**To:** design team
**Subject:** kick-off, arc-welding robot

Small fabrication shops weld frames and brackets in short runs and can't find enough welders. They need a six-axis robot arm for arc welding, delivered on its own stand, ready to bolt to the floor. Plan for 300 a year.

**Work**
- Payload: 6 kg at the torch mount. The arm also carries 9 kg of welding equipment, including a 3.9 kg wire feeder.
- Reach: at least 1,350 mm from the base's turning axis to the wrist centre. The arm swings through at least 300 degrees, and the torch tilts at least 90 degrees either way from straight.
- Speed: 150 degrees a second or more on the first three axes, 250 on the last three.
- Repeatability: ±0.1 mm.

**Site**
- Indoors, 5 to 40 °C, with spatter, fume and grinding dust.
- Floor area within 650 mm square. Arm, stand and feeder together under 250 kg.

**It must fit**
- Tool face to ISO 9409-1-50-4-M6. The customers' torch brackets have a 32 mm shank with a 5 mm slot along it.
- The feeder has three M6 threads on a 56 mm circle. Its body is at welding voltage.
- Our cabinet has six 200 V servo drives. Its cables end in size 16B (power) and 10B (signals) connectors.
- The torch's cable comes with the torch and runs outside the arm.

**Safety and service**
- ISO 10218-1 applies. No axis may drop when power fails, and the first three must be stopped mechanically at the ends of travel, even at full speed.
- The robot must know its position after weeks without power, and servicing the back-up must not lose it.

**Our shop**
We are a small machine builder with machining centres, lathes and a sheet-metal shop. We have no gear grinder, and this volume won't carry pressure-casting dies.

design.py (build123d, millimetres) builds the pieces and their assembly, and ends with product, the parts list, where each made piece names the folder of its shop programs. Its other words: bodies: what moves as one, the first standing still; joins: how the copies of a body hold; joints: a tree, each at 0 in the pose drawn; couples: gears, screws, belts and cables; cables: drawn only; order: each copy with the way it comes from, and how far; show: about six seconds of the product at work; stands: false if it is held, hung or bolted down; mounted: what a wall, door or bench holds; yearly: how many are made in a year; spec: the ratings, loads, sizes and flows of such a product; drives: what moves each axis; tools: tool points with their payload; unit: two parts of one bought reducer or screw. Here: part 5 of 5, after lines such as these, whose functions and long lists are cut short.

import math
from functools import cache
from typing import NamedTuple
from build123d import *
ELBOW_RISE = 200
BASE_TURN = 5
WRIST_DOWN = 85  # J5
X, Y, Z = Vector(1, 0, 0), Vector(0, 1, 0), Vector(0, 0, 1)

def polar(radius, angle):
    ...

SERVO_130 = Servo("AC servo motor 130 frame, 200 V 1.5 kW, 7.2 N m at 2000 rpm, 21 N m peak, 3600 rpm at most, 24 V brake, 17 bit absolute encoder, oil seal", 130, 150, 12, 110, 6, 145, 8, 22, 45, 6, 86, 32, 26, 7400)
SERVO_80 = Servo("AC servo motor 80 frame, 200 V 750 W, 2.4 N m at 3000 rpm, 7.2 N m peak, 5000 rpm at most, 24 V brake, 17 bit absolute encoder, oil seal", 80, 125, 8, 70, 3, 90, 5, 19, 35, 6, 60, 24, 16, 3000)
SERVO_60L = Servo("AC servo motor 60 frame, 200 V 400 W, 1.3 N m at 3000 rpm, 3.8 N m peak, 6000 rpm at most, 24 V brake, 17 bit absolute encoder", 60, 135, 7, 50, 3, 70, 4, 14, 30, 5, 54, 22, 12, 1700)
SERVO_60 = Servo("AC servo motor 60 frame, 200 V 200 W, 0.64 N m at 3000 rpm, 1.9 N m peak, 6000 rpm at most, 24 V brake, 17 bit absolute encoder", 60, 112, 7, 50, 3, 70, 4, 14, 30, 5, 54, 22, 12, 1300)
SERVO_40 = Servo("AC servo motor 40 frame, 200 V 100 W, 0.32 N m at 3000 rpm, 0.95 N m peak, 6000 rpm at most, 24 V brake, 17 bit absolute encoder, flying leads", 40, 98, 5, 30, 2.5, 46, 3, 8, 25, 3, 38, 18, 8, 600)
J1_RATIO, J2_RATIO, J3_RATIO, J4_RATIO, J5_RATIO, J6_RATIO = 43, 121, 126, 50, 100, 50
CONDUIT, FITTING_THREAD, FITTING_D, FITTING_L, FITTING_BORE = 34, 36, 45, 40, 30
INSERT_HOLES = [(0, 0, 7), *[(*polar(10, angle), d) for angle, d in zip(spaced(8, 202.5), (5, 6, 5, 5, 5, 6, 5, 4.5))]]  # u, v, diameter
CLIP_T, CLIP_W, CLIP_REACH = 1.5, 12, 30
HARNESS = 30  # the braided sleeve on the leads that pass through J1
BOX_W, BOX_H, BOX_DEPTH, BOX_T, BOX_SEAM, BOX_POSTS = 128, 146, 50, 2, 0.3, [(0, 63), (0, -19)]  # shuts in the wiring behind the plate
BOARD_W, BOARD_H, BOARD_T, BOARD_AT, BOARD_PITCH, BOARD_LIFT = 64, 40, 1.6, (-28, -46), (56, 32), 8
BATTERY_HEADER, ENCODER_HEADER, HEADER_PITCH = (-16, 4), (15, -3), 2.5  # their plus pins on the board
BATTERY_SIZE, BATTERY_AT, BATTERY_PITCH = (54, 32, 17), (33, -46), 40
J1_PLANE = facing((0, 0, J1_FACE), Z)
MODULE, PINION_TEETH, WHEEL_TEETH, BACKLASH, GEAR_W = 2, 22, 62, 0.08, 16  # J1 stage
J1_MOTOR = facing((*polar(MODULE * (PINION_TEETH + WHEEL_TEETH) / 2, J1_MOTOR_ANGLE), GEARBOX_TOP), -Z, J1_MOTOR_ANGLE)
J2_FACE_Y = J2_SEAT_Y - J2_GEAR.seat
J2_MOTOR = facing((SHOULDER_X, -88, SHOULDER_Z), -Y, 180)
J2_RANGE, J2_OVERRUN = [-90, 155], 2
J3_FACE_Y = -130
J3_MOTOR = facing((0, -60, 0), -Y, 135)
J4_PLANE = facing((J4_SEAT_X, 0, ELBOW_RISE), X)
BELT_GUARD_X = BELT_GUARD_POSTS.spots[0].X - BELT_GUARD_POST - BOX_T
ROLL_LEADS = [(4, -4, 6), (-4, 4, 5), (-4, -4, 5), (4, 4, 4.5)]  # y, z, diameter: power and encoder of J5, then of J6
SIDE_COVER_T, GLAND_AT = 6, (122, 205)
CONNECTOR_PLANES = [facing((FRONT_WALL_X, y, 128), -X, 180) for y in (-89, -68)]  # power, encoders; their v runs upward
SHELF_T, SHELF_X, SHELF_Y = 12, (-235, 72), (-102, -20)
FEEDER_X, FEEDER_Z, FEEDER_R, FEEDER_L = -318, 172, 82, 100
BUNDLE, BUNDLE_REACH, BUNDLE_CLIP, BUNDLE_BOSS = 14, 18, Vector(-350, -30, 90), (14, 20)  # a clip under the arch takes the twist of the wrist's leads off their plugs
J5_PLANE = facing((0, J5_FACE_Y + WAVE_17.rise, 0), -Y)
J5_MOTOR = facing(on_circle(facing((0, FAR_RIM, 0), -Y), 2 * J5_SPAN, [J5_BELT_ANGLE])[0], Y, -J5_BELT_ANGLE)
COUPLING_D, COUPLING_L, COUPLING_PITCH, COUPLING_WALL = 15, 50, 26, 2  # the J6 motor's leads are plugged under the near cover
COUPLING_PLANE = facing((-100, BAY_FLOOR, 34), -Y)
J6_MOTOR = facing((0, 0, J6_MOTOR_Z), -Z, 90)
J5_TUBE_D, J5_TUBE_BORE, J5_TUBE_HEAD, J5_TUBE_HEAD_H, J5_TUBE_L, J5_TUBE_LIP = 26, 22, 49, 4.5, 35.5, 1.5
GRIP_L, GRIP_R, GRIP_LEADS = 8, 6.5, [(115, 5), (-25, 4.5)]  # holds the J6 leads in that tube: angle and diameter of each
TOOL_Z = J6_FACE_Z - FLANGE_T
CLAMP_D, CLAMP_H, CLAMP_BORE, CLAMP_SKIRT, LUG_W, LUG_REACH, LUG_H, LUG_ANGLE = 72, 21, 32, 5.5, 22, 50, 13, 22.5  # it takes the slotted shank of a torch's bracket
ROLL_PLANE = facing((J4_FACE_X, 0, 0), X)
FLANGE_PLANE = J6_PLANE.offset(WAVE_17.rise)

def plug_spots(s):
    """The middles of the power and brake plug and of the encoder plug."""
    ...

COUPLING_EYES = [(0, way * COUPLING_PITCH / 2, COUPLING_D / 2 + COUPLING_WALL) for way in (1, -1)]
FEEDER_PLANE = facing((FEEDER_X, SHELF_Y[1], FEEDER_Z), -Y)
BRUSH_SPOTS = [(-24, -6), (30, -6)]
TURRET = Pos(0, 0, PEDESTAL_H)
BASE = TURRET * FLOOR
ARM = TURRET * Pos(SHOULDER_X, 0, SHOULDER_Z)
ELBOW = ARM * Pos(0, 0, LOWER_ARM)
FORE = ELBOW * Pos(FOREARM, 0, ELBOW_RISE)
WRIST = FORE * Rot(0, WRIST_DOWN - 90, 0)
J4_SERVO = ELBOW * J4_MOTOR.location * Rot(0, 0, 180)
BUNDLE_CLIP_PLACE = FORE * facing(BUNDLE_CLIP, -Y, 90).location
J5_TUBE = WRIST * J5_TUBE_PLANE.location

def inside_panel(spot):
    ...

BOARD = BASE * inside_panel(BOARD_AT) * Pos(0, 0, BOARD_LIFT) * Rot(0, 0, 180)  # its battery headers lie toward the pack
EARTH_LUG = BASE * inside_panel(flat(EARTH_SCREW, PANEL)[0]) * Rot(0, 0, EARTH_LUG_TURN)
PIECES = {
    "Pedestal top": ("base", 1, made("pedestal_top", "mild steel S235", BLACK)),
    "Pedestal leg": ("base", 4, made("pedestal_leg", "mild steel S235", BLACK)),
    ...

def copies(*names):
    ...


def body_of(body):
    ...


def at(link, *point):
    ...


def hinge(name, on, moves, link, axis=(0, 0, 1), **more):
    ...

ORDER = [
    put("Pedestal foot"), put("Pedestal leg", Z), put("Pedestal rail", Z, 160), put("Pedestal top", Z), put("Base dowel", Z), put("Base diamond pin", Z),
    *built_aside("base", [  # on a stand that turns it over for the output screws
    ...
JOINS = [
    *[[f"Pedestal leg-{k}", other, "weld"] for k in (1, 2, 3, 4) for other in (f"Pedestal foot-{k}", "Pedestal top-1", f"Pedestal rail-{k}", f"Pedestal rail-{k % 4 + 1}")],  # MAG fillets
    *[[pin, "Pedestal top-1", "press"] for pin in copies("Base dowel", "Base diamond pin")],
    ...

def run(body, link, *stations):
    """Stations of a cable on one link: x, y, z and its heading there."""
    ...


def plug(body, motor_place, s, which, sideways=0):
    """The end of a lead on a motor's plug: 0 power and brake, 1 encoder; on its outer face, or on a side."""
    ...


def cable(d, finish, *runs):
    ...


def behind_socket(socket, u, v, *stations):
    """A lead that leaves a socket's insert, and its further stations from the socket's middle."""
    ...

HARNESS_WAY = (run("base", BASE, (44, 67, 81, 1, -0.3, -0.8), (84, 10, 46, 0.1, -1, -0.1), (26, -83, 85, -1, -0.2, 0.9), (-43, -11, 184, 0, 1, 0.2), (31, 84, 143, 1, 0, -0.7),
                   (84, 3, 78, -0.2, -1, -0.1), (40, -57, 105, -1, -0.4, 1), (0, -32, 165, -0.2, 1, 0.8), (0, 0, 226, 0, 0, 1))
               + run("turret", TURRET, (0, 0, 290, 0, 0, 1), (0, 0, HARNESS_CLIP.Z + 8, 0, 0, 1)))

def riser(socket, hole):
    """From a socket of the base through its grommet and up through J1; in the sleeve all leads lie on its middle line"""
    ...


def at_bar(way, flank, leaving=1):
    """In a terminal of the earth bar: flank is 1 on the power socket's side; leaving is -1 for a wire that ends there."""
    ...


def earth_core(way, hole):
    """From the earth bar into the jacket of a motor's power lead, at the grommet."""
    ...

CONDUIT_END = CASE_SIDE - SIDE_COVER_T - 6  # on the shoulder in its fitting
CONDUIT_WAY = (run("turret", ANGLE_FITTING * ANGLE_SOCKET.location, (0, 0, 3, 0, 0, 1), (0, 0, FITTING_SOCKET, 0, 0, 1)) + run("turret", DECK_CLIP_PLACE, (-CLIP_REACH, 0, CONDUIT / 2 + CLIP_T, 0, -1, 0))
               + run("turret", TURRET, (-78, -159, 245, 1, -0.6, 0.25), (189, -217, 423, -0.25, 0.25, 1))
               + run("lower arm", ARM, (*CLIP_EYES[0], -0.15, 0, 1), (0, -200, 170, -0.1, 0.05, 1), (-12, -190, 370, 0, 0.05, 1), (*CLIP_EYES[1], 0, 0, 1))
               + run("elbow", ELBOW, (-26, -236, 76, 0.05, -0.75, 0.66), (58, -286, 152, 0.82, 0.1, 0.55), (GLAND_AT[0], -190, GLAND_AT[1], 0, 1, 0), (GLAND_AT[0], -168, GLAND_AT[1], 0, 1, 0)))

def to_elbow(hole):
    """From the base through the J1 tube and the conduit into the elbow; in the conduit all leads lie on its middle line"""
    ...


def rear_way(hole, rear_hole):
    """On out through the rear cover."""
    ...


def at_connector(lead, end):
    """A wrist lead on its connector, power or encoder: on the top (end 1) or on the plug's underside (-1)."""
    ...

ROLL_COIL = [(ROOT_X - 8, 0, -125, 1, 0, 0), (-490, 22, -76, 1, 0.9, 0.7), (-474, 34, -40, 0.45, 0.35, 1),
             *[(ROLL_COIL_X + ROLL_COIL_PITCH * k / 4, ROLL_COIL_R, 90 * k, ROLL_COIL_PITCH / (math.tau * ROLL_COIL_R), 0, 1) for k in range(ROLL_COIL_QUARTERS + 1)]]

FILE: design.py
def in_coil(station, a, b):
    """A lead's station in that coil, a outward of the bundle's middle and b beside it."""
    x, radius, angle, forward, outward, around = station
    out = Vector(0, *polar(1, angle))
    heading = (X * forward + out * outward + X.cross(out) * around).normalized()
    beside = heading.cross(out).normalized()
    return (*(X * x + out * radius + beside.cross(heading) * a + beside * b), *heading)


def to_connector(lead, hole):
    return to_elbow(hole) + run("elbow", ELBOW, (136 + INSERT_HOLES[hole][0], (-81, -68)[lead % 2], 188 + INSERT_HOLES[hole][1], 0.6, (-0.1, 0.3)[lead % 2], -1)) + at_connector(lead, 1)

def roll_way(lead):
    """From its connector a wrist lead goes round the belt guard into the grommet, through the J4 tube, and in a loose coil to the forearm's clip.
    The 190 degrees of J4 twist the 1070 mm between grommet and clip, 180 degrees a metre."""
    y, z, _ = ROLL_LEADS[lead]
    a, b, across = -0.7 * y, -0.7 * z, CONNECTOR_PLANES[lead % 2].origin.Y
    return (at_connector(lead, -1) + run("elbow", ELBOW, (130 - 4 * (lead // 2) + z / 2, across + 2, 82 + 4 * (lead // 2), -1, 0.1, 0), (103 + z, y - 70, 112, 0, 0.2, 1), (101 + z, y - 60, 166, -0.1, 0.1, 1), (97 - y, -26, ELBOW_RISE + z, 0, 1, 0),
                                         (BELT_GUARD_X - 3, y, ELBOW_RISE + z, 1, 0, 0), (BELT_GUARD_X + BOX_T + 3, y, ELBOW_RISE + z, 1, 0, 0))
            + run("forearm", FORE, *[in_coil(station, a, b) for station in ROLL_COIL]) + run("forearm", BUNDLE_CLIP_PLACE, (a - BUNDLE_REACH, 0, BUNDLE / 2 + CLIP_T + b, 0, -1, 0)))


def at_coupling(lead, end):
    return run("forearm", FORE * COUPLING_PLANE.location, (end * COUPLING_L / 2, *COUPLING_EYES[lead][1:], 1, 0, 0))


def wrist_way(lead, z):
    return run("forearm", FORE, (-260, -72, 50 + z, 1, -0.1, -0.1)) + at_coupling(lead, -1)


COIL_OUT, COIL_IN, COIL_STEPS = 34, 18, 10
COIL_DIVE = [(165, 13, 3, 0.45), (60, 7, 16, 1.3)]  # degrees before the grip, radius, rise out of the spiral, slope


def coil(lead, y):
    """From its coupling a J6 lead lies in a loose spiral of over two turns round J5, which bending the wrist winds and unwinds,
    and goes by a helix into the grip in the wrist's tube."""
    grip = GRIP_LEADS[lead][0] - 3 * 360
    last = grip + 255
    points = [(90 + (last - 90) * k / COIL_STEPS, COIL_OUT + (COIL_IN - COIL_OUT) * k / COIL_STEPS, 0, 0) for k in range(COIL_STEPS + 1)] + [(grip + before, *rest) for before, *rest in COIL_DIVE]
    way = at_coupling(lead, 1)
    for k, (angle, r, rise, slope) in enumerate(points):
        (x, z), (along_x, along_z) = polar(r, angle), polar(1, angle - 90 - 25 * min(slope, 0.5))
        way += run(*(("forearm", FORE) if k < COIL_STEPS / 2 else ("wrist", WRIST)), (x, y + rise, z, along_x, slope, along_z))
    return way + run("wrist", J5_TUBE, *[(*polar(GRIP_R, grip), z, 0, 0, -1) for z in (J5_TUBE_LIP + GRIP_L, 0)])


POWER, SIGNAL, EARTH = "black rubber", "dark grey plastic", "green plastic"
J1_SERVO, J2_SERVO, J3_SERVO = TURRET * J1_MOTOR.location, TURRET * J2_MOTOR.location, ELBOW * J3_MOTOR.location
J5_SERVO, J6_SERVO, FEEDER_PLACE = FORE * J5_MOTOR.location, WRIST * J6_MOTOR.location, ELBOW * FEEDER_PLANE.location
J6_OUTLETS = plug_spots(SERVO_40)

# The cabinet (380 V, 3 kVA: breaker, transformer, six drives that limit their current, fused 24 V supply, brake relays,
# and a two-channel stop circuit that cuts the drives and drops the brakes) stands apart.
# Rails, all from the cabinet through the two sockets of the base:
#   motor power, 200 V three-phase from each drive, power socket (16 A a pole, 38 of 40 poles used): J1 and J2 9 A (27 A peak, 1.5 mm2, two poles a phase, so 13.5 A a pole),
#     J3 4.4 A (13 A peak, 1 mm2), J4 2.6 A, J5 1.5 A, J6 1 A (8, 4.5 and 3 A peak, 0.5 mm2);
#   brakes, 24 V 3 A from the brake relays, power socket: one pair in each motor's power lead;
#   feeder, 24 V 5 A from the welding supply's feeder output, power socket, 1 mm2;
#   encoders, 5 V 1 A and one RS-485 pair from each drive, encoder socket: one shielded lead to each motor, which also reports its temperature;
#   encoder back-up, 3.6 V 0.2 mA from the fused battery pack through the battery board (diodes, 100 mA fuse) into the six encoder leads;
#   protective earth, 2.5 mm2, from the power socket's earth contact to the earth bar. Its other seven terminals take the wire to the lug that bonds plate and base,
#     and the earth core of each motor's power lead; so each motor earths the link that it is screwed to. The lower arm has no motor, and holds only the insulating conduit.
# From the turret's ear to the elbow, the leads of J3 to J6 and the feeder run in one corrugated conduit. Those of J5 and J6 part at the two wrist connectors:
# power, earth and brakes on 12 of 14 poles, and the encoders on 12 of 15, with their shields on the metal shells. Those of J6 part again at two couplings that don't fit each other:
# power, earth and brake on 6 of 7 poles, and the encoder on 6 of 8, with its shield on the metal shells.
CABLES = [
    cable(9, POWER, riser(0, 0), run("turret", TURRET, (-42, -36, 426, -1, -0.3, 0.3)), plug("turret", J1_SERVO, SERVO_130, 0, -1)),
    cable(6, SIGNAL, riser(1, 0), run("turret", TURRET, (-14, -7, 440, -0.2, -0.1, 1), (-52, -16, 489, -1, 0.1, 0)), plug("turret", J1_SERVO, SERVO_130, 1, -1)),
    cable(9, POWER, riser(0, 5), plug("turret", J2_SERVO, SERVO_130, 0)),
    cable(6, SIGNAL, riser(1, 3), plug("turret", J2_SERVO, SERVO_130, 1)),
    cable(HARNESS, "grey plastic", HARNESS_WAY),  # the sleeve
    cable(CONDUIT, POWER, CONDUIT_WAY, run("elbow", ELBOW, (GLAND_AT[0], CONDUIT_END, GLAND_AT[1], 0, 1, 0))),  # the conduit
    cable(7, POWER, rear_way(0, 3), run("elbow", ELBOW, (28, 12, 105, -0.6, 0.1, -0.8)), plug("elbow", J3_SERVO, SERVO_80, 0, -1)),
    cable(5, SIGNAL, rear_way(3, 4), run("elbow", ELBOW, (30, 36, 100, -0.6, 0.3, -0.8)), plug("elbow", J3_SERVO, SERVO_80, 1, -1)),
    cable(6, POWER, rear_way(2, 0), run("elbow", ELBOW, (40, 14, 178, -0.7, 0.2, 0.6)), plug("elbow", J4_SERVO, SERVO_60L, 0)),
    cable(5, SIGNAL, rear_way(4, 1), run("elbow", ELBOW, (18, 14, 186, -1, 0.2, 0.3)), plug("elbow", J4_SERVO, SERVO_60L, 1)),
    cable(5, POWER, rear_way(1, 2), run("elbow", ELBOW, (-120, 4, 146, -1, 0, 0), (-330, 14, 152, -1, 0, 0.2), (FEEDER_X - 45, SHELF_Y[1], FEEDER_Z - 10, 0, -1, 0))),
    *[cable(INSERT_HOLES[hole][2], (POWER, SIGNAL)[lead % 2], to_connector(lead, hole)) for lead, hole in enumerate((6, 7, 5, 8))],
    cable(6, POWER, roll_way(0), plug("forearm", J5_SERVO, SERVO_60, 0)),
    cable(5, SIGNAL, roll_way(1), plug("forearm", J5_SERVO, SERVO_60, 1)),
    cable(5, POWER, roll_way(2), wrist_way(0, 5)),
    cable(4.5, SIGNAL, roll_way(3), wrist_way(1, -1)),
    cable(5, POWER, coil(0, -83), run("wrist", J6_SERVO, (J6_OUTLETS[0].X + SERVO_40.plug / 2, 2.7, J6_OUTLETS[0].Z + 1.3, -1, 0, 0))),
    cable(4.5, SIGNAL, coil(1, -90), run("wrist", WRIST, (9.5, -23, 11, 0, 0, 1)), run("wrist", J6_SERVO, (J6_OUTLETS[1].X, -3.5, J6_OUTLETS[1].Z + SERVO_40.plug / 2, 0, 0.6, -1))),
    *[cable(1.6, finish, run("base", BASE * inside_panel(BATTERY_AT), (-20, -BATTERY_HEADER[1] - pin, BATTERY_SIZE[2], 0, 0, 1)),
            run("base", BOARD, (BATTERY_HEADER[0] - 12, BATTERY_HEADER[1] + pin, 22, 1, 0, 0), (BATTERY_HEADER[0], BATTERY_HEADER[1] + pin, BOARD_T, 0, 0, -1)))
      for pin, finish in ((0, "red plastic"), (HEADER_PITCH, "black plastic"))],
    cable(4, SIGNAL, behind_socket(1, -8, -25), run("base", BOARD, (ENCODER_HEADER[0], 24, 26, 0, -1, 0), (*ENCODER_HEADER, BOARD_T, 0, 0, -1))),
    cable(3.5, EARTH, behind_socket(0, 0, 32, (-15, 27, -25, -1, -0.6, 0)), at_bar(0, 1, -1)),
    cable(3.5, EARTH, at_bar(7, -1), run("base", EARTH_LUG, (-15, 0, 2, 1, 0, -0.2))),
    *[cable(2.5, EARTH, earth_core(way, hole)) for way, hole in enumerate((2, 3, 0, 4, 6, 5), 1)],
    *[cable(4, SIGNAL, run("elbow", FEEDER_PLACE, (u, v - 9, FEEDER_L + 5, 0, -1, 0), (1.5 * u, -42, FEEDER_L + 8, 0, -1, 0), (0.9 * u, -62, FEEDER_L + 8, -u, 0, 0), (0.3 * u, -45, FEEDER_L + 3, 0, 1, 0))) for u, v in BRUSH_SPOTS],
]

BODIES = ("base", "turret", "lower arm", "elbow", "forearm", "wrist", "flange", "J1 input", "J1 rotor", "J2 rotor", "J3 rotor", "J4 input", "J4 rotor", "J5 input", "J5 rotor", "J6 rotor")
# joint, rated and peak N m, degrees a second: the lesser of the reducer's rating and the motor's torque through the gearing
# The seals of J4's hollow shaft take 0.5 N m of its input.
# With the payload, J1, J2 and J3 at their peak torques together tilt the bearing of J4 by 420 N m at full reach, and by 545 of its 580 in the worst pose.
DRIVES = [("J1", 490, 1225, 170), ("J2", 690, 1900, 170), ("J3", 240, 610, 200), ("J4", 50, 180, 340), ("J5", 24, 54, 300), ("J6", 11, 33, 600)]

product = {
    "name": "Six-axis welding robot",
    "yearly": 300,
    "pieces": {name: row[2] for name, row in PIECES.items()},
    "bodies": {body: body_of(body) for body in BODIES},
    "joins": JOINS,
    "joints": [
        hinge("J1", "base", "turret", TURRET * J1_PLANE.location, range=[-170 + BASE_TURN, 170 + BASE_TURN]),  # the pin meets its lug a degree further on
        hinge("J2", "turret", "lower arm", ARM * Pos(0, J2_FACE_Y, 0), Y, range=J2_RANGE),
        hinge("J3", "lower arm", "elbow", ELBOW * Pos(0, J3_FACE_Y, 0), Y, range=[-150, 85]),
        hinge("J4", "elbow", "forearm", FORE * ROLL_PLANE.location, range=[-190, 190]),
        hinge("J5", "forearm", "wrist", FORE, Y, range=[-105 - WRIST_DOWN, 130 - WRIST_DOWN]),
        hinge("J6", "wrist", "flange", WRIST * FLANGE_PLANE.location, range=[-360, 360]),
        hinge("J1 input", "turret", "J1 input", TURRET * J1_PLANE.location),
        hinge("J1 rotor", "turret", "J1 rotor", J1_SERVO, -Z),
        hinge("J2 rotor", "turret", "J2 rotor", J2_SERVO, -Z),
        hinge("J3 rotor", "elbow", "J3 rotor", J3_SERVO, -Z),
        hinge("J4 input", "elbow", "J4 input", ELBOW * J4_PLANE.location),
        hinge("J4 rotor", "elbow", "J4 rotor", J4_SERVO),
        hinge("J5 input", "forearm", "J5 input", FORE * J5_PLANE.location, -Z),
        hinge("J5 rotor", "forearm", "J5 rotor", J5_SERVO),
        hinge("J6 rotor", "wrist", "J6 rotor", J6_SERVO),
    ],
    "couples": [
        {"follows": "J1 input", "drive": "J1", "ratio": J1_RATIO - 1, "between": ["J1 reducer input-1", "J1 reducer carrier-1"], "unit": True},
        {"follows": "J1 rotor", "drive": "J1 input", "ratio": -WHEEL_TEETH / PINION_TEETH, "between": ["Pinion-1", "Centre gear-1"]},
        {"follows": "J2 rotor", "drive": "J2", "ratio": J2_RATIO, "between": ["J2 input gear-1", "J2 reducer carrier-1"], "unit": True},
        {"follows": "J3 rotor", "drive": "J3", "ratio": -J3_RATIO, "between": ["J3 input gear-1", "J3 reducer carrier-1"], "unit": True},
        *[{"follows": follows, "drive": j, "ratio": -ratio, "between": [f"{j} reducer input-1", f"{j} reducer output-1"], "unit": True}
          for j, follows, ratio in (("J4", "J4 input", J4_RATIO), ("J5", "J5 input", J5_RATIO), ("J6", "J6 rotor", J6_RATIO))],
        *[{"follows": f"{j} rotor", "drive": f"{j} input", "between": [f"{j} motor pulley-1", f"{j} reducer pulley-1"], "belt": f"{j} belt-1"} for j in ("J4", "J5")],
    ],
    "drives": [{"joint": j, "by": [f"{j} motor-1", f"{j} motor rotor-1"], "rated": rated, "peak": peak, "speed": speed, "brake": True} for j, rated, peak, speed in DRIVES],
    "tools": [{"on": "Torch clamp-1", "at": at(WRIST, 0, 0, TOOL_Z - CLAMP_H), "payload_kg": 6}],
    "cables": CABLES,
    "order": ORDER,
    "show": [
        {"move": {"J1": -40, "J2": 15, "J3": 5, "J5": -20, "J6": -180}, "seconds": 1.2},
        {"move": {"J1": -25, "J2": 38, "J3": 2, "J4": 25, "J5": -45, "J6": -90}, "seconds": 1},
        {"move": {"J1": 25, "J2": 38, "J3": 2, "J4": -25, "J5": -45, "J6": 90}, "seconds": 2, "steady": True},
        {"move": {"J1": 35, "J2": -25, "J3": 30, "J4": -80, "J5": -30, "J6": 200}, "seconds": 1},
        {"move": {"J1": 0, "J2": 0, "J3": 0, "J4": 0, "J5": 0, "J6": 0}, "seconds": 1.2},
    ],
    "stands": False,
    "mounted": copies("Pedestal foot"),
    "spec": {"grams": 216000,  # estimate: an arm of 156 kg, the pedestal 53, the feeder with its mount 7
             "loads": [{"on": "Torch clamp-1", "newtons": 60}, {"on": "Feeder shelf-1", "newtons": 50}]},  # the payload, and what the feeder leaves of the 9 kg allowed on the elbow
}
